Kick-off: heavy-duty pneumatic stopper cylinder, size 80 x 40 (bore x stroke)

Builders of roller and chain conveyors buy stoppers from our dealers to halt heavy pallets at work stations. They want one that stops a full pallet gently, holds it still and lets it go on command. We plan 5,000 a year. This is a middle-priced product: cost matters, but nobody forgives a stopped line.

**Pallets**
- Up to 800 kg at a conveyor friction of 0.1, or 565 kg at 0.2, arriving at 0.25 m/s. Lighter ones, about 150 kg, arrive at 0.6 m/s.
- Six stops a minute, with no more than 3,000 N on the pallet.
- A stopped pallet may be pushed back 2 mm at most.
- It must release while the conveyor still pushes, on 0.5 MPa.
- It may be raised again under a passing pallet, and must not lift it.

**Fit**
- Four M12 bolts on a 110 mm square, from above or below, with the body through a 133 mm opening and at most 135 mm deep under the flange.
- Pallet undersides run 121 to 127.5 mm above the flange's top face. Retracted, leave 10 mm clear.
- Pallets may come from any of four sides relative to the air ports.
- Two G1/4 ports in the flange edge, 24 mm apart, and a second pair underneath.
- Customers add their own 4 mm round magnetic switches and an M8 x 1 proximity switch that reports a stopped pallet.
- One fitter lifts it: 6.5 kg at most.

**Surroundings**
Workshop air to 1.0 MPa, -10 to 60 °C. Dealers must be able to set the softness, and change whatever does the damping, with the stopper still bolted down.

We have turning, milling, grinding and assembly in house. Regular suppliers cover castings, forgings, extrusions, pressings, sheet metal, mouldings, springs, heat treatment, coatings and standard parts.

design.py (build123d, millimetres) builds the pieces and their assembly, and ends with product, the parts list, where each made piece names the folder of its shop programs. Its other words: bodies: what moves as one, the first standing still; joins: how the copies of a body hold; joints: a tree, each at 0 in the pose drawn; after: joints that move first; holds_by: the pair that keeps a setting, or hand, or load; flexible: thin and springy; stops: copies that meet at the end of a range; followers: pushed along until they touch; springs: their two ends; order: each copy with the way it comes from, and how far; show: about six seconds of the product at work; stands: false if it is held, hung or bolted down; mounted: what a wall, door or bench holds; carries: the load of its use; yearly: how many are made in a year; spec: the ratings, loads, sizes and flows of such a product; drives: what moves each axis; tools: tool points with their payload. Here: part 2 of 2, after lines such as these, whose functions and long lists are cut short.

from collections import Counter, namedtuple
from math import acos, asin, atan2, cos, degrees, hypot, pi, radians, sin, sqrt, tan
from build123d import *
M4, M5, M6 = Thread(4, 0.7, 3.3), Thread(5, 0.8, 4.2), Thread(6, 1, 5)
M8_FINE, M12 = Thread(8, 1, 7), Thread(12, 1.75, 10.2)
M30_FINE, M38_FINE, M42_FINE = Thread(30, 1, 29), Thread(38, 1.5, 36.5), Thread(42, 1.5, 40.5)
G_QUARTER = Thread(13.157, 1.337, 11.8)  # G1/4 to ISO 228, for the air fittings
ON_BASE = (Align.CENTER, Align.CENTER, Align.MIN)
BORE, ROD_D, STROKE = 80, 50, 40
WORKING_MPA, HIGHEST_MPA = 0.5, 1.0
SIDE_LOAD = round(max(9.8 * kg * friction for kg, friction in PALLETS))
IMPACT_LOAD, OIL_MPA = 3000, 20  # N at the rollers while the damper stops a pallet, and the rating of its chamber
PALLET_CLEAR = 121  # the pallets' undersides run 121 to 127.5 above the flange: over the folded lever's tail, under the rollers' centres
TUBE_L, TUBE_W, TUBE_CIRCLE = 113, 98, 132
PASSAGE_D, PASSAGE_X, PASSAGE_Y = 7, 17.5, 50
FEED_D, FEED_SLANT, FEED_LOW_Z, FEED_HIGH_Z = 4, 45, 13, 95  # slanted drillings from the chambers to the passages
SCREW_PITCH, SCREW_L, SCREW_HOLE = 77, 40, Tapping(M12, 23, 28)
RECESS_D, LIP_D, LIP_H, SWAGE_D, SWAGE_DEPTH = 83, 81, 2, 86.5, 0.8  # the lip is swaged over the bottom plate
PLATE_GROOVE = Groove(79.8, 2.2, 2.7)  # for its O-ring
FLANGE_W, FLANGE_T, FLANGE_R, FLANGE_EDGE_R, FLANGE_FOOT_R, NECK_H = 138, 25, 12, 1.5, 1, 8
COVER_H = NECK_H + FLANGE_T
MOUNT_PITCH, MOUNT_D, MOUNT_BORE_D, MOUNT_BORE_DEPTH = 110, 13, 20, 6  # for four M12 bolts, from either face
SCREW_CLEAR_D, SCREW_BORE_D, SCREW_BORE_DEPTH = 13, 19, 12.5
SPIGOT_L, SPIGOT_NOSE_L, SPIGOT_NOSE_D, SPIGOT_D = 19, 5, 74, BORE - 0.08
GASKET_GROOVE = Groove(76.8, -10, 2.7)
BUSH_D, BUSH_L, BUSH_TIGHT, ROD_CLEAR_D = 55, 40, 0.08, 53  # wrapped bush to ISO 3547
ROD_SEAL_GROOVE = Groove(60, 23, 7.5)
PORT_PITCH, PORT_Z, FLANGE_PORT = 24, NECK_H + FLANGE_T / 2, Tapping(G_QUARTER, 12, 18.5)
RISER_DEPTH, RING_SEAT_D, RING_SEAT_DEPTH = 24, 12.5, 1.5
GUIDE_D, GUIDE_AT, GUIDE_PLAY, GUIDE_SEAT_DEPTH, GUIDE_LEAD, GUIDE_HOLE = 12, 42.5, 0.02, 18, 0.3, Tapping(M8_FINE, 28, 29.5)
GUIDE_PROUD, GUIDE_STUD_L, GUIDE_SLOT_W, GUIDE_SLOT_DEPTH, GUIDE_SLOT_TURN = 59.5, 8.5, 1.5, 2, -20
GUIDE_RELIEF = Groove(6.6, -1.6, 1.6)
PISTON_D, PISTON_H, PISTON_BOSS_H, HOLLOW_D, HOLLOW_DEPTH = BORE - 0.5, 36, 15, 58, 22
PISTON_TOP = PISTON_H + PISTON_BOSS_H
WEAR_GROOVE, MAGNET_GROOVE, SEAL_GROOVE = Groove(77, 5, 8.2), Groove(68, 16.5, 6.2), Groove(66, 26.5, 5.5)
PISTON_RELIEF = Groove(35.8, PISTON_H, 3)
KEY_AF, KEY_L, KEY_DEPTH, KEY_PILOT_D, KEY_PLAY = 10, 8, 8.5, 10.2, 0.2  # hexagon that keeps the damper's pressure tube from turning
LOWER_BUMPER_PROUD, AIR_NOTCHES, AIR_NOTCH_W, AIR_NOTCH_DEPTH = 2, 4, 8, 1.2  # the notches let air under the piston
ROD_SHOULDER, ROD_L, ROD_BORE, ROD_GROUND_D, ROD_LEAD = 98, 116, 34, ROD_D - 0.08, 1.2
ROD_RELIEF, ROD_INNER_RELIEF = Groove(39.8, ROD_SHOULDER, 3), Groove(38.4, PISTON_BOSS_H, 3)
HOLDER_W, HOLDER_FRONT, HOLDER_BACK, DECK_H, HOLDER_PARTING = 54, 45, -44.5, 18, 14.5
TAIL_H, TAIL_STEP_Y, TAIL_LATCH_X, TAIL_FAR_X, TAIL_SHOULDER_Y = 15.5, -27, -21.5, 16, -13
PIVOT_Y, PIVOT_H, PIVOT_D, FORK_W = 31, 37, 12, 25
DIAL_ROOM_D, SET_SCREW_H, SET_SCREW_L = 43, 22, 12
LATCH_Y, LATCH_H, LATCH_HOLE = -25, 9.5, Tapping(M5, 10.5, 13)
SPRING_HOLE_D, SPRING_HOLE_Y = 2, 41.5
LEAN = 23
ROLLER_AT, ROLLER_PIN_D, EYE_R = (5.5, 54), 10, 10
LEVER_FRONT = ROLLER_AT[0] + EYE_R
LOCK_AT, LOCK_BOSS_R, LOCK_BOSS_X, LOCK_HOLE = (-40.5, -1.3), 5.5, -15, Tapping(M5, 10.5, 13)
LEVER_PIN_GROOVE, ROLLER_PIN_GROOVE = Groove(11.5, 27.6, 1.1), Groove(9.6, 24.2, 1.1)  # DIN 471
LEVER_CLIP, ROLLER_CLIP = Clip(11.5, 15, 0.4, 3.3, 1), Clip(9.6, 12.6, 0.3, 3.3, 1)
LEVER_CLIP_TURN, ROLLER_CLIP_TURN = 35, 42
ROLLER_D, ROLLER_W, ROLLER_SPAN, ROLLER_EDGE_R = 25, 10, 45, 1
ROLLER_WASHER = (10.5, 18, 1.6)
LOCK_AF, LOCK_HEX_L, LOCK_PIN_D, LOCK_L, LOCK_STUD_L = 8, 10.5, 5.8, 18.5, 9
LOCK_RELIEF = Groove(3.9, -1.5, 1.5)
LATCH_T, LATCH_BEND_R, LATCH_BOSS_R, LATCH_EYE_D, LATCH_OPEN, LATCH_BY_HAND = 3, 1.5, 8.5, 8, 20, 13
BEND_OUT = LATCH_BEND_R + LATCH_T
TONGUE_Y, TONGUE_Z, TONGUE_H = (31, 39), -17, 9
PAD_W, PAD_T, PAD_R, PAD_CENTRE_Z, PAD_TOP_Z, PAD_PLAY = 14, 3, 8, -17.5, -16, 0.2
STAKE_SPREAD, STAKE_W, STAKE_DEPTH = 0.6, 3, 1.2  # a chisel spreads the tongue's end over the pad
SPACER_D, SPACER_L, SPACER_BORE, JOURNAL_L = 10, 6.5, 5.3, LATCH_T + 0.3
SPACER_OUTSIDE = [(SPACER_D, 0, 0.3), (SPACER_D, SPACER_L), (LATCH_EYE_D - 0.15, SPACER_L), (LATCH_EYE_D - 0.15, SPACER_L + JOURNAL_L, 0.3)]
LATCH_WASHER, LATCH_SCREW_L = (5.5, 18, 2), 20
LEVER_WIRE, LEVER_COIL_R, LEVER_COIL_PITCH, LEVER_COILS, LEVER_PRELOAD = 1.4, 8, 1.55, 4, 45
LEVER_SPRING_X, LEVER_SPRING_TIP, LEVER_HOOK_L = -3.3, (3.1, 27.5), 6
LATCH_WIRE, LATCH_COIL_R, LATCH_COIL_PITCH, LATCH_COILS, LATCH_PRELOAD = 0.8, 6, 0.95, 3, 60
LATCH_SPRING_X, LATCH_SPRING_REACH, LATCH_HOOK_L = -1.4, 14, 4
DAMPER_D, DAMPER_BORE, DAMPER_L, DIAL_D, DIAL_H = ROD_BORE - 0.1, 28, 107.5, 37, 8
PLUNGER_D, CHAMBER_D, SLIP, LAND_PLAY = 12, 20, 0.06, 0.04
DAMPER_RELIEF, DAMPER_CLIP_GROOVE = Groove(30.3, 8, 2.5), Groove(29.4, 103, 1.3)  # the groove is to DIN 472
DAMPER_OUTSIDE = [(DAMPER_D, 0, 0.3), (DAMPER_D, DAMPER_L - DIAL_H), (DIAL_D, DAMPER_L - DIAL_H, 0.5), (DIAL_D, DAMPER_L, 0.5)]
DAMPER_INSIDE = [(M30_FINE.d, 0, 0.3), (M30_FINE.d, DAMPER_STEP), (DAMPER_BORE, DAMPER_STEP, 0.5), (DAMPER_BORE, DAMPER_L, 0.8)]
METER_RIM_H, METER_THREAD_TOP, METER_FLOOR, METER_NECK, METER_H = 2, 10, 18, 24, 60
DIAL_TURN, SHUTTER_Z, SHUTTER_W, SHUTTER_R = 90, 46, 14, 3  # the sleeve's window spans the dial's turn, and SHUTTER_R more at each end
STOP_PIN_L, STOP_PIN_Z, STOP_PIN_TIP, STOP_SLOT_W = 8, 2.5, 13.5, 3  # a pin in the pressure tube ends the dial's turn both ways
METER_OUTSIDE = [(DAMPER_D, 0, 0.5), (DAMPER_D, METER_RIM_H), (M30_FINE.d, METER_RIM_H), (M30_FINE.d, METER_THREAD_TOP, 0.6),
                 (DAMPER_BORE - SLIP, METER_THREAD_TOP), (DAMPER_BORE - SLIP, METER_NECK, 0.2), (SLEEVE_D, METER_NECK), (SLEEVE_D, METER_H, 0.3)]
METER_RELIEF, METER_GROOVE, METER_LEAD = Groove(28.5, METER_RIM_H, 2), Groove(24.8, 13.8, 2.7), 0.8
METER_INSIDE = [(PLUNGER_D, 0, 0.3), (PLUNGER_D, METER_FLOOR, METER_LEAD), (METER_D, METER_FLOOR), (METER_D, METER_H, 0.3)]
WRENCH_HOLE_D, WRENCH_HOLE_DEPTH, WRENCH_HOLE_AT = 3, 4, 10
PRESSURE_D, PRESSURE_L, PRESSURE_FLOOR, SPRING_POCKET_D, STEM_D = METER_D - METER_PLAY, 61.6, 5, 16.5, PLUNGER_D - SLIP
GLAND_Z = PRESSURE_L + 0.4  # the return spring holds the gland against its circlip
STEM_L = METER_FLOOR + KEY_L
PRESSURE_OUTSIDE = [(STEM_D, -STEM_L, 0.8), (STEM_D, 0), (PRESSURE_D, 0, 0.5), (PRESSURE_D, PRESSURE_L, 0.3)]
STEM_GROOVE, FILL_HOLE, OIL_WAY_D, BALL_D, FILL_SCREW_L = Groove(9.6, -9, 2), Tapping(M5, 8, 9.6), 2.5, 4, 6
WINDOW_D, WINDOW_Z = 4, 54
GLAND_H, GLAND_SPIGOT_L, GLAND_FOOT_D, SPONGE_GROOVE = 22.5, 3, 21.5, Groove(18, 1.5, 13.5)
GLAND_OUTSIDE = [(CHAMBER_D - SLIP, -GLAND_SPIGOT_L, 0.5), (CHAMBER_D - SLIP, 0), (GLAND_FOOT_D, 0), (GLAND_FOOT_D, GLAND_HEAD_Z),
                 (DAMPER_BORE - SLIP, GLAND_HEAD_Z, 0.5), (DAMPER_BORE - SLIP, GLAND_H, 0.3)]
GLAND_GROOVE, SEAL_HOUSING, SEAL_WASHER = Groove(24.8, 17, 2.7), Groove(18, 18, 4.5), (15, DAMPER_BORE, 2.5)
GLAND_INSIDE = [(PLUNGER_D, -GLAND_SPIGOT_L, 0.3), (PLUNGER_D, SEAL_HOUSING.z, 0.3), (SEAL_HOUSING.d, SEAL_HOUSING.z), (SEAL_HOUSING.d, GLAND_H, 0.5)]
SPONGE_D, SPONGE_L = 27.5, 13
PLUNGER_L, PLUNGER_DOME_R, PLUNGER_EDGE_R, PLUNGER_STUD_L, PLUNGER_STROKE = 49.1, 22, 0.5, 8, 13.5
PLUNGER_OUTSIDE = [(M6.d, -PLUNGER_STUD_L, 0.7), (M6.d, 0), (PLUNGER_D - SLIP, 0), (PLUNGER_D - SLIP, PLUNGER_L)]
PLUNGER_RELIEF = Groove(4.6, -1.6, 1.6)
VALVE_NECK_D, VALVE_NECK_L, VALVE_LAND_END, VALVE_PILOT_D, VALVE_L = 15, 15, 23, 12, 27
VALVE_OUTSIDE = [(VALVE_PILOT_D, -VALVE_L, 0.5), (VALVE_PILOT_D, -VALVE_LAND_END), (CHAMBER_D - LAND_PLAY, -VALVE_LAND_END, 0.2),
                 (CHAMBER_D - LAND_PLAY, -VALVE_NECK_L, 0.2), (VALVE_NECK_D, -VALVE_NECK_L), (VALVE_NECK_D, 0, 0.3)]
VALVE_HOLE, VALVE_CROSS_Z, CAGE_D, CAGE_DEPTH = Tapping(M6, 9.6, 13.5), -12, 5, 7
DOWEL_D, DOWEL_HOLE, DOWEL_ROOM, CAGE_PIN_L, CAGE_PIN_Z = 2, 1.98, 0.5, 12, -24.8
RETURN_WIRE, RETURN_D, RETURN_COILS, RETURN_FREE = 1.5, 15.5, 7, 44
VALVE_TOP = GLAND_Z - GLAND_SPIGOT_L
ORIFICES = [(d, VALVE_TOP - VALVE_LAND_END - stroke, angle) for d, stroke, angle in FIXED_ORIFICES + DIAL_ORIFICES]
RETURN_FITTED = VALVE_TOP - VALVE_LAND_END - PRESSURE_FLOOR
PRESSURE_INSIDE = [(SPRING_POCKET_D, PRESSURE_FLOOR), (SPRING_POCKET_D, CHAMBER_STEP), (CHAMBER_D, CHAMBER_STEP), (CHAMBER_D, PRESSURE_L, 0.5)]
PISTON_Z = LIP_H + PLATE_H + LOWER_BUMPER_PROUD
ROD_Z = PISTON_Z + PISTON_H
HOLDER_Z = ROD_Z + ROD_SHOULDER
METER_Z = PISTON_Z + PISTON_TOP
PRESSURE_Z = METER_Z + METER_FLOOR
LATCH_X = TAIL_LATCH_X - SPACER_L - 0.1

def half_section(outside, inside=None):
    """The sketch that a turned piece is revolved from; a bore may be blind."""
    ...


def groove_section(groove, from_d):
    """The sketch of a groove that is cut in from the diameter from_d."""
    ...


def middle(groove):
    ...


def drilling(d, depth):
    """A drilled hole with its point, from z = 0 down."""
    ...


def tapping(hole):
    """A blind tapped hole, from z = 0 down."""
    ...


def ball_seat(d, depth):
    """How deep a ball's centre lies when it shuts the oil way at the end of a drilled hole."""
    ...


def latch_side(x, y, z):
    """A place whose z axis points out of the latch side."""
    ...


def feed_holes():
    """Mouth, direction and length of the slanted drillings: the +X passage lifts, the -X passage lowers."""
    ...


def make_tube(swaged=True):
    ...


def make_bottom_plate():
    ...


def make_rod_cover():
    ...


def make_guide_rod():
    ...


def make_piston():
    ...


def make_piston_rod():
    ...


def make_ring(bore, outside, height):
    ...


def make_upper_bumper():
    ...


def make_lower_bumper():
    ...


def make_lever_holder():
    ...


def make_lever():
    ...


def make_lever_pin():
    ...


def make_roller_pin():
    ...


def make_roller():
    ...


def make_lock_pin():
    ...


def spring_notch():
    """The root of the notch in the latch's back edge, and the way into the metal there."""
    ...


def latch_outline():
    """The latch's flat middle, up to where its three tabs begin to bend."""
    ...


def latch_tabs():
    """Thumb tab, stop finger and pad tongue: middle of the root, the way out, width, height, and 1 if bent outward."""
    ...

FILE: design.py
def make_latch(staked=True):
    """Drawn flat: its face toward the holder is z = 0, and outward is -z."""
    with BuildPart() as latch:
        extrude(latch_outline(), -LATCH_T)
        for root, way, width, height, outward in latch_tabs():
            across = Plane(root - Vector(0, 0, LATCH_T / 2), x_dir=way, z_dir=way.cross(Vector(0, 0, -outward)))
            with BuildSketch(across), Locations((0, LATCH_T / 2 + LATCH_BEND_R)):
                Circle(BEND_OUT)
                Circle(LATCH_BEND_R, mode=Mode.SUBTRACT)
                Rectangle(BEND_OUT, BEND_OUT, align=(Align.MIN, Align.MAX), mode=Mode.INTERSECT)
                with Locations((LATCH_BEND_R, 0)):
                    Rectangle(LATCH_T, height - BEND_OUT, align=(Align.MIN, Align.MIN))
            extrude(amount=width / 2, both=True)
        if staked:
            tip = Plane((sum(TONGUE_Y) / 2, TONGUE_Z - LATCH_BEND_R, -TONGUE_H), x_dir=(1, 0, 0), z_dir=(0, -1, 0))
            with BuildSketch(tip):
                Rectangle(TONGUE_Y[1] - TONGUE_Y[0] + 2 * STAKE_SPREAD, TONGUE_H - BEND_OUT - PAD_T, align=(Align.CENTER, Align.MIN))
            extrude(amount=LATCH_T)
            with BuildSketch(tip):
                Polygon((-STAKE_W / 2, 0), (STAKE_W / 2, 0), (0, STAKE_DEPTH), align=None)
            extrude(amount=LATCH_T, mode=Mode.SUBTRACT)
    return latch.part


def make_latch_pad():
    """Drawn from the centre of its curved sole."""
    with BuildPart() as pad:
        with BuildSketch() as outline:
            Circle(PAD_R)
            with Locations((0, PAD_TOP_Z - PAD_CENTRE_Z)):
                Rectangle(PAD_W, 2 * PAD_R, align=(Align.CENTER, Align.MAX), mode=Mode.INTERSECT)
            fillet(outline.vertices(), 1)
            with Locations((0, TONGUE_Z - LATCH_BEND_R - LATCH_T / 2 - PAD_CENTRE_Z)):
                Rectangle(TONGUE_Y[1] - TONGUE_Y[0] + PAD_PLAY, LATCH_T + PAD_PLAY, mode=Mode.SUBTRACT)
        extrude(amount=PAD_T)
    return pad.part


def make_latch_spacer():
    with BuildPart() as spacer:
        revolve(half_section(SPACER_OUTSIDE))
        Hole(SPACER_BORE / 2)
    return spacer.part


def winding(first, last, radius, pitch, coils):
    """A coil about Z between two legs that run off at a tangent. first and last: each leg's corners, from the coil outward,
    with z counted from that end of the coil. Gives both legs with their roots, and the coil's start and sweep in degrees."""
    start = degrees(atan2(first[0][1], first[0][0]) + acos(radius / hypot(*first[0][:2])))
    end = degrees(atan2(last[0][1], last[0][0]) - acos(radius / hypot(*last[0][:2])))
    turn = (end - start) % 360 + 360 * coils
    rise, spoke = Vector(0, 0, pitch * turn / 360), Vector(radius, 0)
    return ([*map(Vector, first[::-1]), spoke.rotate(Axis.Z, start)],
            [spoke.rotate(Axis.Z, end) + rise, *[Vector(p) + rise for p in last]], start, turn)


def torsion_spring(wire, radius, pitch, lead_in, lead_out, start, turn):
    steps = round(turn / 20)
    coil = [Vector(radius, 0, pitch * turn / 360 * k / steps).rotate(Axis.Z, start + turn * k / steps) for k in range(steps + 1)]
    with BuildPart() as spring:
        with BuildLine() as path:
            for leg in (lead_in, lead_out):
                FilletPolyline(*leg, radius=2 * wire) if len(leg) > 2 else Line(*leg)
            Spline(*coil, tangents=[(lead_in[-1] - lead_in[-2]).normalized(), (lead_out[1] - lead_out[0]).normalized()], tangent_scalars=(1, 1))
        with BuildSketch(Plane(lead_in[0], z_dir=lead_in[1] - lead_in[0])):
            Circle(wire / 2)
        sweep(path=path.wire())
    return spring.part


def lever_winding():
    """One leg bears on the roof of the lever's channel, the other hooks into the holder's deck; folding the lever winds it up."""
    y, z = SPRING_HOLE_Y - PIVOT_Y - (SPRING_HOLE_D - LEVER_WIRE) / 2, DECK_H - PIVOT_H + LEVER_WIRE
    tip = Vector(LEVER_SPRING_TIP).rotate(Axis.Z, -LEAN)
    return winding([tuple(tip)], [(y, z, 0), (y, z - LEVER_HOOK_L, 0)], LEVER_COIL_R, LEVER_COIL_PITCH, LEVER_COILS)


def make_lever_spring():
    return torsion_spring(LEVER_WIRE, LEVER_COIL_R, LEVER_COIL_PITCH, *lever_winding())


def latch_winding():
    """One leg lies on the holder's tail, the other hooks into the notch in the latch's back edge."""
    root, inward = spring_notch()
    touch = (root - inward * LATCH_WIRE / 2).rotate(Axis.Z, LATCH_OPEN)
    tip = touch + inward.rotate(Axis.Z, LATCH_OPEN) * (LATCH_HOOK_L - LATCH_WIRE)
    rest = (-LATCH_SPRING_REACH, TAIL_H - LATCH_H + LATCH_WIRE / 2)
    first, sizes = [(*rest, 0), (*rest, LATCH_HOOK_L - LATCH_SPRING_X)], (LATCH_COIL_R, -LATCH_COIL_PITCH, LATCH_COILS)
    coil_end = winding(first, [tuple(touch)], *sizes)[1][0].Z
    over = LATCH_X - LATCH_T - 1.3 * LATCH_WIRE - LATCH_SPRING_X - TAIL_LATCH_X - coil_end
    return winding(first, [tuple(touch), (touch.X, touch.Y, over), (tip.X, tip.Y, over)], *sizes)


def make_latch_spring():
    return torsion_spring(LATCH_WIRE, LATCH_COIL_R, -LATCH_COIL_PITCH, *latch_winding())


# ---------------------------------------------------------------- oil damper

def make_damper_tube():
    """The outer tube; its knurled head is the dial."""
    with BuildPart() as tube:
        revolve(half_section(DAMPER_OUTSIDE, DAMPER_INSIDE))
        for groove in (DAMPER_RELIEF, DAMPER_CLIP_GROOVE):
            revolve(groove_section(groove, DAMPER_BORE), mode=Mode.SUBTRACT)
    return tube.part


def sleeve_cuts():
    """The window for the orifices and the slot for the stop pin: height, width, how far each reaches past its quarter of the sleeve, and corner radius."""
    return (SHUTTER_Z, SHUTTER_W, SHUTTER_R, SHUTTER_R), (METER_FLOOR + STOP_PIN_Z, STOP_SLOT_W, DOWEL_D / 2, STOP_SLOT_W / 2)


def make_metering_ring():
    """Shuts the outer tube and turns with it; the window in its sleeve uncovers the orifices."""
    with BuildPart() as ring:
        revolve(half_section(METER_OUTSIDE, METER_INSIDE))
        for groove in (METER_RELIEF, METER_GROOVE):
            revolve(groove_section(groove, ROD_BORE), mode=Mode.SUBTRACT)
        for z, width, past, radius in sleeve_cuts():
            with BuildSketch(Plane.XZ.offset(past)), Locations((-past, z)):
                if width > 2 * radius:
                    RectangleRounded(DAMPER_D, width, radius, align=(Align.MIN, Align.CENTER))
                else:
                    SlotOverall(DAMPER_D, width, align=(Align.MIN, Align.CENTER))
            extrude(amount=-DAMPER_D, mode=Mode.SUBTRACT)
        with Locations(Rot(180, 0, 0)), PolarLocations(WRENCH_HOLE_AT, 2):  # for a pin wrench
            add(drilling(WRENCH_HOLE_D, WRENCH_HOLE_DEPTH), mode=Mode.SUBTRACT)
    return ring.part


def make_pressure_tube():
    """The oil chamber: orifices along the stroke, return windows at its top, and the filling hole in its stem."""
    with BuildPart() as tube:
        revolve(half_section(PRESSURE_OUTSIDE, PRESSURE_INSIDE))
        revolve(groove_section(STEM_GROOVE, PLUNGER_D), mode=Mode.SUBTRACT)
        with BuildSketch(Plane.XY.offset(-STEM_L)):
            Circle(PLUNGER_D)
            RegularPolygon((KEY_AF - KEY_PLAY) / 2, 6, major_radius=False, mode=Mode.SUBTRACT)
        extrude(amount=KEY_DEPTH, mode=Mode.SUBTRACT)
        Hole(OIL_WAY_D / 2)
        with Locations(Pos(Z=-STEM_L) * Rot(180, 0, 0)):
            add(tapping(FILL_HOLE), mode=Mode.SUBTRACT)
        for d, z, angle in ORIFICES:
            with Locations(Rot(0, 0, angle) * Pos(Z=z) * Rot(0, 90, 0)):
                Cylinder(d / 2, PRESSURE_D, align=ON_BASE, mode=Mode.SUBTRACT)
        with Locations(Pos(STOP_PIN_TIP, 0, STOP_PIN_Z) * Rot(0, 90, 0)):
            add(drilling(DOWEL_HOLE, STOP_PIN_L + DOWEL_ROOM), mode=Mode.SUBTRACT)
        with Locations(latch_side(0, 0, WINDOW_Z)):
            Hole(WINDOW_D / 2)
    return tube.part


def make_damper_gland():
    with BuildPart() as gland:
        revolve(half_section(GLAND_OUTSIDE, GLAND_INSIDE))
        for groove in (SPONGE_GROOVE, GLAND_GROOVE):
            revolve(groove_section(groove, DAMPER_BORE), mode=Mode.SUBTRACT)
    return gland.part


def make_sponge():
    """Closed-cell foam that gives room to the oil that the plunger displaces; the filling squeezes it by a tenth, which keeps oil in reserve."""
    return make_ring(SPONGE_GROOVE.d, SPONGE_D, SPONGE_L)


def make_plunger():
    with BuildPart() as plunger:
        with Locations((0, 0, PLUNGER_L - PLUNGER_DOME_R)):
            Sphere(PLUNGER_DOME_R)
            Cylinder(PLUNGER_DOME_R, 2 * PLUNGER_L, align=(Align.CENTER, Align.CENTER, Align.MAX))
        revolve(half_section([*PLUNGER_OUTSIDE[:-1], (PLUNGER_D - SLIP, PLUNGER_L + 1)]), mode=Mode.INTERSECT)
        fillet(plunger.edges().filter_by(GeomType.CIRCLE).filter_by(lambda edge: edge.is_closed).sort_by(Axis.Z)[-1], PLUNGER_EDGE_R)
        revolve(groove_section(PLUNGER_RELIEF, PLUNGER_D), mode=Mode.SUBTRACT)
    return plunger.part


def make_damper_piston():
    """Drawn from its top face. A ball in its foot shuts on the working stroke and lets the oil back afterwards."""
    with BuildPart() as piston:
        revolve(half_section(VALVE_OUTSIDE))
        add(tapping(VALVE_HOLE), mode=Mode.SUBTRACT)
        Hole(OIL_WAY_D / 2)
        with Locations(Pos(Z=-VALVE_L) * Rot(180, 0, 0)):
            add(drilling(CAGE_D, CAGE_DEPTH), mode=Mode.SUBTRACT)
        for z, d in ((VALVE_CROSS_Z, OIL_WAY_D), (CAGE_PIN_Z, DOWEL_HOLE)):
            with Locations(latch_side(0, 0, z)):
                Hole(d / 2)
    return piston.part


def make_return_spring():
    return make_ring(RETURN_D - 2 * RETURN_WIRE, RETURN_D, RETURN_FITTED)


# ---------------------------------------------------------------- bought parts

def make_cap_screw(d, length, head_d, key):
    with BuildPart() as screw:
        revolve(half_section([(d, -length, 0.6), (d, 0), (head_d, 0), (head_d, d, d / 12)]))
        with BuildSketch(Plane.XY.offset(d)):
            RegularPolygon(key / 2, 6, major_radius=False)
        extrude(amount=-0.55 * d, mode=Mode.SUBTRACT)
    return screw.part


def make_set_screw(d, length, key):
    with BuildPart() as screw:
        revolve(half_section([(d, -length, 0.5), (d, 0, 0.3)]))
        with BuildSketch():
            RegularPolygon(key / 2, 6, major_radius=False)
        extrude(amount=-min(1.2 * key, length / 2), mode=Mode.SUBTRACT)
    return screw.part


def make_o_ring(bore, cord):
    with BuildPart() as ring:
        Torus((bore + cord) / 2, cord / 2)
    return ring.part


def make_ball():
    with BuildPart() as ball:
        Sphere(BALL_D / 2)
    return ball.part


def make_dowel(length):
    with BuildPart() as pin:
        revolve(half_section([(DOWEL_D, 0, 0.2), (DOWEL_D, length, 0.2)]))
    return pin.part


def make_shaft_clip(clip):
    with BuildPart() as ring:
        with BuildSketch():
            with Locations((-clip.offset, 0)):
                Circle(clip.outside / 2)
            RectangleRounded(clip.bore / 2 + clip.lug, 2.2 * clip.lug, 1, align=(Align.MIN, Align.CENTER))
            Circle(clip.bore / 2, mode=Mode.SUBTRACT)
            Rectangle(clip.outside, 0.8, align=(Align.MIN, Align.CENTER), mode=Mode.SUBTRACT)
            with Locations(((clip.bore + clip.lug) / 2, 0)), GridLocations(0, 1.2 * clip.lug, 1, 2):
                Circle(0.75, mode=Mode.SUBTRACT)
        extrude(amount=clip.thick)
    return ring.part


def make_bore_clip():
    with BuildPart() as ring:
        with BuildSketch():
            Circle(DAMPER_CLIP_GROOVE.d / 2)
            with Locations((0.5, 0)):
                Circle(DAMPER_CLIP_GROOVE.d / 2 - 2.4, mode=Mode.SUBTRACT)
            with PolarLocations(DAMPER_BORE / 2 - 2.2, 2, start_angle=-22, angular_range=88):
                Circle(2.2)
                Circle(1, mode=Mode.SUBTRACT)
            Rectangle(DAMPER_BORE, 5, align=(Align.MIN, Align.CENTER), mode=Mode.SUBTRACT)
        extrude(amount=1.2)
    return ring.part


def make_piston_seal():
    depth, width = 8, 4.5
    with BuildPart() as seal:
        with BuildSketch(Plane.XZ), Locations(((SEAL_GROOVE.d + depth) / 2, 0)):
            SlotOverall(depth, width)
        revolve()
    return seal.part


def make_rod_seal(rod_d, groove, top):
    """Two lips toward the pressure, and a wiper lip that stands out of the face at top."""
    rod, wall, heel = rod_d / 2, groove.d / 2, groove.width
    wiper = top - groove.z + 1.2
    with BuildPart() as seal:
        with BuildSketch(Plane.XZ):
            Polygon((rod - 0.4, 0.5), (rod + 1.2, 0.5), ((rod + wall) / 2, heel / 2), (wall - 1.2, 0.5), (wall + 0.4, 0.5), (wall, heel),
                    (rod + 1.5, heel), (rod + 1.5, wiper - 1.2), (rod + 0.6, wiper), (rod - 0.2, wiper), (rod + 0.2, heel), align=None)
        revolve()
    return seal.part


def make_split_ring(groove, outside):
    with BuildPart() as ring:
        with BuildSketch():
            Circle(outside / 2)
            Circle(groove.d / 2, mode=Mode.SUBTRACT)
            Rectangle(1.5, outside, align=(Align.CENTER, Align.MAX), mode=Mode.SUBTRACT)
        extrude(amount=groove.width / 2 - 0.1, both=True)
    return ring.part


# ---------------------------------------------------------------- places

LYING = Pos(0, 0, FLANGE_W / 2) * Rot(0, 90, 0)
SIDEWAYS = Location(Plane.YZ)
ON_COVER = LYING * Pos(Z=TUBE_L)
ON_PISTON = LYING * Pos(Z=PISTON_Z)
ON_HOLDER = LYING * Pos(Z=HOLDER_Z)
ON_METER = LYING * Pos(Z=METER_Z)
ON_PRESSURE = LYING * Pos(Z=PRESSURE_Z)
ON_GLAND = ON_PRESSURE * Pos(Z=GLAND_Z)
ON_PLUNGER = ON_PRESSURE * Pos(Z=VALVE_TOP)
ON_PIVOT = ON_HOLDER * Pos(0, PIVOT_Y, PIVOT_H)
ON_LEVER = ON_PIVOT * Rot(-LEAN, 0, 0)
ON_ROLLERS = ON_LEVER * Pos(0, *ROLLER_AT)
ON_SPACER = ON_HOLDER * latch_side(TAIL_LATCH_X, LATCH_Y, LATCH_H)
ON_LATCH = ON_HOLDER * Pos(LATCH_X, LATCH_Y, LATCH_H) * Rot(LATCH_OPEN, 0, 0) * SIDEWAYS
ON_LEVER_SPRING = ON_PIVOT * Pos(X=LEVER_SPRING_X) * SIDEWAYS
ON_LATCH_SPRING = ON_HOLDER * Pos(TAIL_LATCH_X + LATCH_SPRING_X, LATCH_Y, LATCH_H) * SIDEWAYS
BOTH_SIDES = [latch_side(0, 0, 0), latch_side(0, 0, 0) * Rot(180, 0, 0)]
FILL_BALL_Z = ball_seat(FILL_HOLE.thread.drill, FILL_HOLE.drilled) - STEM_L

if __name__ == "__main__":
    cover_screw, plug, passage_ring = make_cap_screw(M12.d, SCREW_L, 18, 10), make_set_screw(G_QUARTER.d, 10, 7), make_o_ring(8, 2)
    roller, roller_washer, ball = make_roller(), make_ring(*ROLLER_WASHER), make_ball()
    lever_clip, roller_clip, damper_ring = make_shaft_clip(LEVER_CLIP), make_shaft_clip(ROLLER_CLIP), make_o_ring(24.5, 2)
    assembly = Compound(children=[
        LYING * make_tube(),  # Tube-1
        LYING * Pos(Z=LIP_H) * make_bottom_plate(),  # Bottom plate-1
        LYING * Pos(Z=LIP_H + middle(PLATE_GROOVE)) * make_o_ring(79.5, 2),  # Plate O-ring-1
        *[LYING * Pos(x, PASSAGE_Y) * Rot(180, 0, 0) * plug for x in (-PASSAGE_X, PASSAGE_X)],  # Port plug
        ON_COVER * make_rod_cover(),  # Rod cover-1
        ON_COVER * Pos(Z=-SPIGOT_L) * make_ring(ROD_D, BUSH_D + BUSH_TIGHT, BUSH_L),  # Bush-1
        ON_COVER * Pos(Z=ROD_SEAL_GROOVE.z) * make_rod_seal(ROD_GROUND_D, ROD_SEAL_GROOVE, COVER_H),  # Rod seal-1
        ON_COVER * Pos(Z=middle(GASKET_GROOVE)) * make_o_ring(76.5, 2),  # Tube gasket-1
        *[ON_COVER * Pos(x, PASSAGE_Y, RING_SEAT_DEPTH / 2) * passage_ring for x in (-PASSAGE_X, PASSAGE_X)],  # Passage O-ring
        *[ON_COVER * place * Pos(Z=COVER_H - SCREW_BORE_DEPTH) * cover_screw for place in GridLocations(SCREW_PITCH, SCREW_PITCH, 2, 2)],  # Cover screw
        ON_COVER * Pos(0, -GUIDE_AT, COVER_H - GUIDE_SEAT_DEPTH) * Rot(0, 0, GUIDE_SLOT_TURN) * make_guide_rod(),  # Guide rod-1
        ON_PISTON * make_piston(),  # Piston-1
        ON_PISTON * Pos(Z=middle(SEAL_GROOVE)) * make_piston_seal(),  # Piston seal-1
        ON_PISTON * Pos(Z=middle(MAGNET_GROOVE)) * make_split_ring(MAGNET_GROOVE, BORE - 1),  # Magnet-1
        ON_PISTON * Pos(Z=middle(WEAR_GROOVE)) * make_split_ring(WEAR_GROOVE, BORE - SLIP),  # Wear ring-1
        ON_PISTON * Pos(Z=-LOWER_BUMPER_PROUD) * make_lower_bumper(),  # Lower bumper-1
        ON_PISTON * Pos(Z=PISTON_H) * make_upper_bumper(),  # Upper bumper-1
        LYING * Pos(Z=ROD_Z) * make_piston_rod(),  # Piston rod-1
        ON_HOLDER * make_lever_holder(),  # Lever holder-1
        ON_HOLDER * latch_side(-DIAL_D / 2 - SET_SCREW_L, 0, SET_SCREW_H) * make_set_screw(M4.d, SET_SCREW_L, 2),  # Set screw-1
        ON_METER * make_metering_ring(),  # Metering ring-1
        ON_METER * Pos(Z=METER_RIM_H) * make_damper_tube(),  # Damper tube-1
        ON_METER * Pos(Z=METER_RIM_H + DAMPER_CLIP_GROOVE.z) * make_bore_clip(),  # Damper circlip-1
        ON_METER * Pos(Z=middle(METER_GROOVE)) * damper_ring,  # Damper O-ring-1
        ON_GLAND * Pos(Z=middle(GLAND_GROOVE)) * damper_ring,  # Damper O-ring-2
        ON_PRESSURE * make_pressure_tube(),  # Pressure tube-1
        ON_PRESSURE * Pos(Z=middle(STEM_GROOVE)) * make_o_ring(9.5, 1.5),  # Stem O-ring-1
        ON_PRESSURE * latch_side(STOP_PIN_TIP, 0, STOP_PIN_Z) * make_dowel(STOP_PIN_L),  # Stop pin-1
        ON_PRESSURE * Pos(Z=FILL_BALL_Z) * ball,  # Ball-1
        ON_PRESSURE * Pos(Z=FILL_BALL_Z - BALL_D / 2 - FILL_SCREW_L) * Rot(180, 0, 0) * make_set_screw(M5.d, FILL_SCREW_L, 2.5),  # Fill screw-1
        ON_PRESSURE * Pos(Z=PRESSURE_FLOOR) * make_return_spring(),  # Return spring-1
        ON_GLAND * make_damper_gland(),  # Damper gland-1
        ON_GLAND * Pos(Z=SPONGE_GROOVE.z) * make_sponge(),  # Sponge-1
        ON_GLAND * Pos(Z=SEAL_HOUSING.z) * make_rod_seal(PLUNGER_D - SLIP, SEAL_HOUSING, GLAND_H + SEAL_WASHER[2]),  # Plunger seal-1
        ON_GLAND * Pos(Z=GLAND_H) * make_ring(*SEAL_WASHER),  # Seal washer-1
        ON_PLUNGER * make_plunger(),  # Plunger-1
        ON_PLUNGER * make_damper_piston(),  # Damper piston-1
        ON_PLUNGER * Pos(Z=ball_seat(CAGE_D, CAGE_DEPTH) - VALVE_L) * ball,  # Ball-2
        ON_PLUNGER * latch_side(CAGE_PIN_L / 2, 0, CAGE_PIN_Z) * make_dowel(CAGE_PIN_L),  # Cage pin-1
        ON_PIVOT * SIDEWAYS * make_lever_pin(),  # Lever pin-1
        *[ON_PIVOT * Rot(LEVER_CLIP_TURN, 0, 0) * side * Pos(Z=LEVER_PIN_GROOVE.z) * lever_clip for side in BOTH_SIDES],  # Lever circlip
        ON_LEVER_SPRING * make_lever_spring(),  # Lever spring-1
        ON_LEVER * make_lever(),  # Lever-1
        ON_LEVER * latch_side(LOCK_BOSS_X, *LOCK_AT) * make_lock_pin(),  # Lock pin-1
        ON_ROLLERS * SIDEWAYS * make_roller_pin(),  # Roller pin-1
        *[ON_ROLLERS * side * Pos(Z=ROLLER_SPAN / 2 - ROLLER_W) * roller for side in BOTH_SIDES],  # Roller
        *[ON_ROLLERS * side * Pos(Z=ROLLER_PIN_GROOVE.z - ROLLER_WASHER[2]) * roller_washer for side in BOTH_SIDES],  # Roller washer
        *[ON_ROLLERS * Rot(ROLLER_CLIP_TURN, 0, 0) * side * Pos(Z=ROLLER_PIN_GROOVE.z) * roller_clip for side in BOTH_SIDES],  # Roller circlip
        ON_SPACER * make_latch_spacer(),  # Latch spacer-1
        ON_SPACER * Pos(Z=SPACER_L + JOURNAL_L) * make_ring(*LATCH_WASHER),  # Latch washer-1
        ON_SPACER * Pos(Z=SPACER_L + JOURNAL_L + LATCH_WASHER[2]) * make_cap_screw(M5.d, LATCH_SCREW_L, 8.5, 4),  # Latch screw-1
        ON_LATCH_SPRING * make_latch_spring(),  # Latch spring-1
        ON_LATCH * make_latch(),  # Latch-1
        ON_LATCH * Pos(sum(TONGUE_Y) / 2, PAD_CENTRE_Z, -BEND_OUT - PAD_T) * make_latch_pad(),  # Latch pad-1
    ])


def spot(place, *point):
    return [round(v, 3) for v in (place * Pos(*point)).position] if point else [round(v, 3) for v in place.position]


def lift_under_pallet(lever):
    """The lift at which the rollers touch a pallet's underside, with the lever at that angle."""
    roller = Vector(0, *ROLLER_AT).rotate(Axis.X, lever - LEAN)
    return round(TUBE_L + COVER_H + PALLET_CLEAR - HOLDER_Z - PIVOT_H - roller.Z - ROLLER_D / 2, 1)


def thread(size, male, start, end):
    start, end = ([0, 0, p] if isinstance(p, (int, float)) else list(p) for p in (start, end))
    return {"male": male, "d": size.d, "pitch": size.pitch, "from": start, "to": end}


def made(folder, material, finish, **more):
    return {"folder": folder, "material": material, "finish": finish, **more}


def put(copies, way, travel):
    return {"put": copies.split(", "), "from": way, "travel": travel}


ROD_END, CLOSED_END, LATCH_SIDE, FAR_SIDE = [1, 0, 0], [-1, 0, 0], [0, 0, 1], [0, 0, -1]
LIFT_AREA = pi * BORE ** 2 / 4
DECK_EDGE = (HOLDER_FRONT - PIVOT_Y, PIVOT_H - DECK_H)
FOLD = round(180 - degrees(asin(LEVER_FRONT / hypot(*DECK_EDGE)) + atan2(*DECK_EDGE)) - LEAN, 1)  # the lever folds until it lies on the deck's edge
LATCH_RIDE = [(0, -11.2), (12, -4.5), (16, -4.7), (20, -8.6), (22, -13.5), (LEAN, -LATCH_OPEN)]  # lever and latch angles as the lock pin passes the nose
LATCH_FREE = -14  # folded so far, the lock pin is off the latch

ROLLING_FOLD = max(-k / 2 for k in range(180) if lift_under_pallet(-k / 2) >= STROKE)  # raised under the lowest pallet; the tail stays 3 mm below it
PAD_LEAVES, PAD_LANDS = 7.7, 13.5  # lift from which the latch's pad is clear of the flange: lying on the lock pin, and hooked
NBR = {"material": "rubber NBR", "finish": "black rubber"}
CLIP_STEEL = {"material": "spring steel", "finish": "blackened steel", "flexible": True}

product = {
    "name": "Heavy-duty pneumatic stopper cylinder, 80 x 40, with lever lock",
    "yearly": 5000,
    "pieces": {
        "Tube": made("tube", "aluminium 6063-T6", "anodised aluminium", set=True),
        "Bottom plate": made("bottom_plate", "aluminium 6061-T6", "anodised aluminium"),
        "Rod cover": made("rod_cover", "aluminium A356-T6", "#a09c9e paint",
                          threads=[thread(M8_FINE, False, (0, -GUIDE_AT, COVER_H - GUIDE_SEAT_DEPTH), (0, -GUIDE_AT, COVER_H - GUIDE_HOLE.depth))]),
        "Guide rod": made("guide_rod", "steel 42CrMo4", "chrome", threads=[thread(M8_FINE, True, GUIDE_RELIEF.z, -GUIDE_STUD_L)]),
        "Piston": made("piston", "aluminium 6061-T6", "aluminium", threads=[thread(M38_FINE, True, PISTON_H + PISTON_RELIEF.width, PISTON_TOP)]),
        "Piston rod": made("piston_rod", "steel C45", "chrome",
                           threads=[thread(M38_FINE, False, 0, PISTON_BOSS_H), thread(M42_FINE, True, ROD_SHOULDER + ROD_RELIEF.width, ROD_L)]),
        "Upper bumper": made("upper_bumper", "TPU", "#c9a24a plastic"),
        "Lower bumper": made("lower_bumper", "TPU", "#c9a24a plastic"),
        "Lever holder": made("lever_holder", "ductile iron", "zinc steel", threads=[thread(M42_FINE, False, 0, DECK_H)]),
        "Lever": made("lever", "ductile iron", "zinc steel", threads=[thread(M5, False, (LOCK_BOSS_X, *LOCK_AT), (LOCK_BOSS_X + LOCK_HOLE.depth, *LOCK_AT))]),
        "Lever pin": made("lever_pin", "steel C45", "steel"),
        "Lever spring": made("lever_spring", "spring steel", "steel", flexible=True),
        "Roller pin": made("roller_pin", "steel C45", "steel"),
        "Roller": made("roller", "acetal (POM)", "white plastic"),
        "Lock pin": made("lock_pin", "steel C45", "blackened steel", threads=[thread(M5, True, LOCK_RELIEF.z, -LOCK_STUD_L)]),
        "Latch": made("latch", "steel DC01", "zinc steel", set=True),
        "Latch pad": made("latch_pad", "acetal (POM)", "white plastic"),
        "Latch spacer": made("latch_spacer", "free-cutting steel 11SMnPb30", "zinc steel"),
        "Latch spring": made("latch_spring", "spring steel", "steel", flexible=True),
        "Damper tube": made("damper_tube", "steel C45", "nickel", threads=[thread(M30_FINE, False, 0, DAMPER_RELIEF.z)]),
        "Metering ring": made("metering_ring", "aluminium 7075-T6", "aluminium", threads=[thread(M30_FINE, True, METER_RIM_H + METER_RELIEF.width, METER_THREAD_TOP)]),
        "Pressure tube": made("pressure_tube", "steel C45", "steel"),
        "Damper gland": made("damper_gland", "phosphor bronze", "bronze"),
        "Sponge": made("sponge", "foam", "black rubber"),
        "Plunger": made("plunger", "steel C45", "chrome", threads=[thread(M6, True, PLUNGER_RELIEF.z, -PLUNGER_STUD_L)]),
        "Damper piston": made("damper_piston", "brass C360", "brass", threads=[thread(M6, False, 0, -VALVE_HOLE.depth)]),
        "Return spring": made("return_spring", "spring steel", "steel"),
        "Bush": {"bought": "wrapped plain bearing bush ISO 3547, 50 x 55 x 40", "material": "phosphor bronze", "finish": "bronze", "grams": 128},
        "Rod seal": {"bought": "pneumatic rod lip seal with wiper, NBR, 50 x 60", **NBR},
        "Plunger seal": {"bought": "hydraulic rod lip seal with wiper, NBR, 12 x 18 x 4.5", **NBR},
        "Piston seal": {"bought": "double-acting pneumatic piston seal, NBR, 80 x 66 x 4.5", **NBR},
        "Wear ring": {"bought": "split piston guide ring, 80 x 77 x 8", "material": "acetal (POM)", "finish": "dark grey plastic", "flexible": True},
        "Magnet": {"bought": "split rubber-bonded ferrite magnet ring, 79 x 68 x 6", "grams": 27, **NBR},
        "Tube gasket": {"bought": "ORING 76.5x2", **NBR},
        "Plate O-ring": {"bought": "ORING 79.5x2", **NBR},
        "Passage O-ring": {"bought": "ORING 8x2", **NBR},
        "Damper O-ring": {"bought": "ORING 24.5x2", **NBR},
        "Stem O-ring": {"bought": "ORING 9.5x1.5", **NBR},
        "Port plug": {"bought": "hexagon socket pipe plug DIN 906, R1/4, coated with sealant", "material": "mild steel S235", "finish": "zinc steel", "threads": [thread(G_QUARTER, True, 0, -10)]},
        "Cover screw": {"bought": f"ISO4762 M12x{SCREW_L}", "finish": "zinc steel"},
        "Latch screw": {"bought": f"ISO4762 M5x{LATCH_SCREW_L}", "finish": "zinc steel"},
        "Set screw": {"bought": f"ISO4026 M4x{SET_SCREW_L}", "finish": "zinc steel"},
        "Fill screw": {"bought": f"ISO4026 M5x{FILL_SCREW_L}"},
        "Ball": {"bought": f"BALL {BALL_D}"},
        "Cage pin": {"bought": f"ISO2338 {DOWEL_D}x{CAGE_PIN_L}"},
        "Stop pin": {"bought": f"ISO2338 {DOWEL_D}x{STOP_PIN_L}"},
        "Latch washer": {"bought": "large washer ISO 7094, 5.5 x 18 x 2", "material": "mild steel S235", "finish": "zinc steel"},
        "Roller washer": {"bought": "small washer ISO 7092, 10.5 x 18 x 1.6", "material": "mild steel S235", "finish": "zinc steel"},
        "Seal washer": {"bought": "washer ISO 7089, 15 x 28 x 2.5", "material": "mild steel S235", "finish": "zinc steel"},
        "Lever circlip": {"bought": "circlip DIN 471 for shaft 12", **CLIP_STEEL},
        "Roller circlip": {"bought": "circlip DIN 471 for shaft 10", **CLIP_STEEL},
        "Damper circlip": {"bought": "circlip DIN 472 for bore 28", **CLIP_STEEL},
    },
    "bodies": {
        "body": ["Tube-1", "Rod cover-1"],
        "ram": ["Piston-1", "Piston seal-1", "Magnet-1", "Wear ring-1", "Lower bumper-1", "Upper bumper-1", "Piston rod-1", "Lever holder-1", "Set screw-1",
                "Pressure tube-1", "Stem O-ring-1", "Stop pin-1", "Ball-1", "Fill screw-1", "Return spring-1", "Lever pin-1", "Lever circlip-1", "Lever circlip-2",
                "Lever spring-1", "Latch spacer-1", "Latch washer-1", "Latch screw-1", "Latch spring-1"],
        "dial": ["Damper tube-1", "Metering ring-1", "Damper circlip-1", "Damper O-ring-1", "Damper O-ring-2", "Damper gland-1", "Sponge-1", "Plunger seal-1",
                 "Seal washer-1"],
        "plunger": ["Plunger-1", "Damper piston-1", "Ball-2", "Cage pin-1"],
        "lever": ["Lever-1", "Lock pin-1", "Roller pin-1", "Roller washer-1", "Roller washer-2", "Roller circlip-1", "Roller circlip-2"],
        "near roller": ["Roller-1"],
        "far roller": ["Roller-2"],
        "latch": ["Latch-1", "Latch pad-1"],
    },
    "joins": [["Tube-1", "Bottom plate-1", "stake"], ["Bush-1", "Rod cover-1", "press"], ["Upper bumper-1", "Piston rod-1", "press"],
              ["Lower bumper-1", "Piston-1", "snap"], ["Cage pin-1", "Damper piston-1", "press"], ["Stop pin-1", "Pressure tube-1", "press"],
              ["Latch-1", "Latch pad-1", "stake"],
              # threadlocker, which also seals the piston's thread against the air
              ["Piston-1", "Piston rod-1", "glue"], ["Lever holder-1", "Piston rod-1", "glue"], ["Guide rod-1", "Rod cover-1", "glue"],
              ["Lock pin-1", "Lever-1", "glue"], ["Latch screw-1", "Lever holder-1", "glue"], ["Plunger-1", "Damper piston-1", "glue"],
              ["Metering ring-1", "Damper tube-1", "glue"], *[[f"Cover screw-{k}", "Tube-1", "glue"] for k in range(1, 5)]],
    "joints": [
        {"name": "lift", "type": "slide", "on": "body", "moves": "ram", "at": spot(ON_HOLDER), "axis": ROD_END, "range": [0, STROKE]},
        {"name": "lever", "type": "hinge", "on": "ram", "moves": "lever", "at": spot(ON_PIVOT), "axis": FAR_SIDE, "range": [-FOLD, LEAN]},
        {"name": "plunger", "type": "slide", "on": "ram", "moves": "plunger", "at": spot(ON_PLUNGER), "axis": ROD_END, "range": [-PLUNGER_STROKE, 0]},
        {"name": "latch", "type": "hinge", "on": "ram", "moves": "latch", "at": spot(ON_LATCH), "axis": FAR_SIDE, "range": [-LATCH_OPEN, LATCH_BY_HAND],
         "after": {"lift": STROKE, "lever": LEAN}},
        {"name": "dial", "type": "hinge", "on": "ram", "moves": "dial", "at": spot(ON_GLAND), "axis": ROD_END, "range": [-DIAL_TURN, 0],
         "holds_by": ["Set screw-1", "Damper tube-1"]},
        {"name": "near roller", "type": "hinge", "on": "lever", "moves": "near roller", "at": spot(ON_ROLLERS, (ROLLER_W - ROLLER_SPAN) / 2, 0, 0), "axis": FAR_SIDE},
        {"name": "far roller", "type": "hinge", "on": "lever", "moves": "far roller", "at": spot(ON_ROLLERS, (ROLLER_SPAN - ROLLER_W) / 2, 0, 0), "axis": FAR_SIDE},
    ],
    "stops": [
        {"joint": "lift", "at": 0, "between": ["Lower bumper-1", "Bottom plate-1"]},
        {"joint": "lift", "at": STROKE, "between": ["Upper bumper-1", "Rod cover-1"]},
        {"joint": "lever", "at": LEAN, "between": ["Lever-1", "Damper tube-1"]},
        {"joint": "lever", "at": -FOLD, "between": ["Lever-1", "Lever holder-1"]},
        {"joint": "plunger", "at": 0, "between": ["Damper piston-1", "Damper gland-1"]},
        {"joint": "plunger", "at": -PLUNGER_STROKE, "between": ["Damper piston-1", "Pressure tube-1"]},
        {"joint": "dial", "at": 0, "between": ["Metering ring-1", "Stop pin-1"]},
        {"joint": "dial", "at": -DIAL_TURN, "between": ["Metering ring-1", "Stop pin-1"]},
        {"joint": "latch", "at": -LATCH_OPEN, "between": ["Latch-1", "Lever holder-1"]},
        {"joint": "latch", "at": LATCH_BY_HAND, "between": ["Latch-1", "Set screw-1"]},
    ],
    "followers": [{"joint": "plunger", "between": ["Plunger-1", "Lever-1"], "toward": 1}],
    "springs": [
        {"copy": "Return spring-1", "from": ["ram", spot(ON_PRESSURE, 0, 0, PRESSURE_FLOOR)], "to": ["plunger", spot(ON_PLUNGER, 0, 0, -VALVE_LAND_END)]},
        {"copy": "Lever spring-1", "from": ["ram", spot(ON_LEVER_SPRING, *lever_winding()[1][-1])], "to": ["lever", spot(ON_LEVER_SPRING, *lever_winding()[0][0])]},
        {"copy": "Latch spring-1", "from": ["ram", spot(ON_LATCH_SPRING, *latch_winding()[0][0])], "to": ["latch", spot(ON_LATCH_SPRING, *latch_winding()[1][-1])]},
    ],
    # Supply: compressed air to 1 MPa at the two flange ports. Valve, throttles and switches belong to the conveyor, so there are no cables.
    "drives": [{"joint": "lift", "by": ["Tube-1", "Piston-1"], "rated": round(LIFT_AREA * WORKING_MPA), "peak": round(LIFT_AREA * HIGHEST_MPA), "speed": 200, "brake": False}],
    "tools": [{"on": "Lever holder-1", "at": spot(ON_ROLLERS), "payload_kg": round(SIDE_LOAD / 9.81)}],
    "order": [
        {"put": ["Tube-1"]},
        {"group": "plate", "steps": [
            {"put": ["Bottom plate-1"]},
            put("Plate O-ring-1", ROD_END, 15)]},
        put("@plate", CLOSED_END, 20),
        put("Port plug-1, Port plug-2", CLOSED_END, 15),
        {"group": "piston", "steps": [
            {"put": ["Piston-1"]},
            put("Magnet-1", ROD_END, 40),
            put("Piston seal-1", ROD_END, 30),
            put("Wear ring-1", CLOSED_END, 20),
            put("Lower bumper-1", CLOSED_END, 10),
            put("Piston rod-1", ROD_END, 20),
            put("Upper bumper-1", ROD_END, 120)]},
        {"group": "cover", "steps": [
            {"put": ["Rod cover-1"]},
            put("Bush-1", CLOSED_END, 45),
            put("Rod seal-1", ROD_END, 15),
            put("Tube gasket-1", CLOSED_END, 15),
            put("Passage O-ring-1, Passage O-ring-2", CLOSED_END, 25)]},
        {"group": "ram", "steps": [  # built on a key in the piston's socket, which holds against the holder's 200 N m
            {"put": ["@piston"]},
            put("@cover", ROD_END, 80),
            put("Lever holder-1", ROD_END, 25)]},
        put("@ram", ROD_END, 110),
        put("Cover screw-1, Cover screw-2, Cover screw-3, Cover screw-4", ROD_END, 60),
        put("Guide rod-1", ROD_END, 52),
        {"group": "plunger", "steps": [
            {"put": ["Damper piston-1"]},
            put("Ball-2", CLOSED_END, 12),
            put("Cage pin-1", LATCH_SIDE, 16),
            put("Plunger-1", ROD_END, 12)]},
        {"group": "gland", "steps": [
            {"put": ["Damper gland-1"]},
            put("Plunger seal-1", ROD_END, 10),
            put("Damper O-ring-2", ROD_END, 12),
            put("Sponge-1", CLOSED_END, 20)]},
        {"group": "damper", "steps": [
            {"put": ["Pressure tube-1"]},
            put("Stem O-ring-1", CLOSED_END, 22),
            put("Metering ring-1", CLOSED_END, 70),
            put("Stop pin-1", FAR_SIDE, 10),
            put("Damper O-ring-1", ROD_END, 75),
            put("Return spring-1", ROD_END, 65),
            put("@plunger", ROD_END, 35),
            put("Damper tube-1", ROD_END, 130),
            put("@gland", ROD_END, 55),
            put("Seal washer-1", ROD_END, 25),
            put("Damper circlip-1", ROD_END, 25),
            put("Ball-1", CLOSED_END, 15),  # after filling with oil under vacuum
            put("Fill screw-1", CLOSED_END, 10)]},
        put("@damper", ROD_END, 160),
        put("Set screw-1", LATCH_SIDE, 15),
        {"group": "lever", "steps": [
            {"put": ["Lever-1"]},
            put("Lock pin-1", LATCH_SIDE, 15),
            put("Roller pin-1", LATCH_SIDE, 45),
            put("Roller-1", LATCH_SIDE, 20),
            put("Roller washer-1", LATCH_SIDE, 10),
            put("Roller circlip-1", LATCH_SIDE, 10),
            put("Roller-2", FAR_SIDE, 20),
            put("Roller washer-2", FAR_SIDE, 10),
            put("Roller circlip-2", FAR_SIDE, 10)]},
        put("Lever spring-1", ROD_END, 55),
        put("@lever", ROD_END, 50),
        put("Lever pin-1", LATCH_SIDE, 65),
        put("Lever circlip-1", LATCH_SIDE, 10),
        put("Lever circlip-2", FAR_SIDE, 10),
        {"group": "latch", "steps": [
            {"put": ["Latch-1"]},
            put("Latch pad-1", LATCH_SIDE, 8),
            put("Latch spring-1", [0, -1, 0], 25),
            put("Latch spacer-1", FAR_SIDE, 15)]},
        put("@latch", LATCH_SIDE, 25),
        put("Latch washer-1", LATCH_SIDE, 10),
        put("Latch screw-1", LATCH_SIDE, 25),
    ],
    "show": [
        {"move": {"lift": PAD_LEAVES, "latch": LATCH_RIDE[0][1]}, "seconds": 0.2, "steady": True},  # the ram rises, and the latch comes to lie on the lock pin
        {"move": {"lift": STROKE}, "seconds": 0.8, "steady": True},
        *[{"move": {"lever": lever, "latch": latch}, "seconds": 0.3, "steady": True} for lever, latch in LATCH_RIDE[1:]],  # a pallet is stopped, and the hook falls in
        {"move": {"lever": LEAN}, "seconds": 0.5},
        {"move": {"lift": PAD_LANDS, "near roller": -125, "far roller": -125}, "seconds": 0.7, "steady": True},  # the rollers run down its face
        {"move": {"lift": 0, "latch": 0}, "seconds": 0.4, "steady": True},  # the flange lifts the latch off
        {"move": {"lever": 0}, "seconds": 0.6},
        {"move": {"lift": PAD_LEAVES, "latch": LATCH_RIDE[0][1]}, "seconds": 0.2, "steady": True},  # it rises under the pallet
        {"move": {"lift": lift_under_pallet(0)}, "seconds": 0.3, "steady": True},
        {"move": {"lift": lift_under_pallet(LATCH_FREE), "lever": LATCH_FREE, "latch": -LATCH_OPEN}, "seconds": 0.2, "steady": True},  # the lever folds and rolls
        {"move": {"lift": STROKE, "lever": ROLLING_FOLD, "near roller": 0, "far roller": 0}, "seconds": 0.3, "steady": True},
        {"move": {"near roller": 540, "far roller": 540}, "seconds": 0.6, "steady": True},
        {"move": {"lever": LATCH_FREE}, "seconds": 0.2, "steady": True},  # the pallet has passed
        {"move": {"lever": 0, "latch": LATCH_RIDE[0][1]}, "seconds": 0.2, "steady": True},
    ],
    "stands": False,
    "mounted": ["Rod cover-1"],
    "carries": [{"on": ["Roller-1", "Roller-2"], "newtons": SIDE_LOAD, "way": [0, -1, 0]}],
    "spec": {
        "grams": 4980,
        "mates": [["Rod cover-1", "G1/4"], ["Tube-1", "G1/4"], ["Rod cover-1", f"holes {MOUNT_PITCH}"]],
        "loads": [{"in": "Tube-1", "bar": 10 * HIGHEST_MPA}, {"in": "Pressure tube-1", "bar": 10 * OIL_MPA},
                  {"on": "Roller pin-1", "newtons": IMPACT_LOAD, "way": [0, -1, 0]}],
        "flows": [{"of": "air", "bar": 10 * HIGHEST_MPA, "in": spot(ON_COVER, side * PORT_PITCH / 2, FLANGE_W / 2 - 2, PORT_Z),
                   "out": spot(LYING, *(mouth + way * FEED_D / 2)), "bore": FEED_D - 0.5} for side, (mouth, way, _) in zip((1, -1), feed_holes())],
    },
}
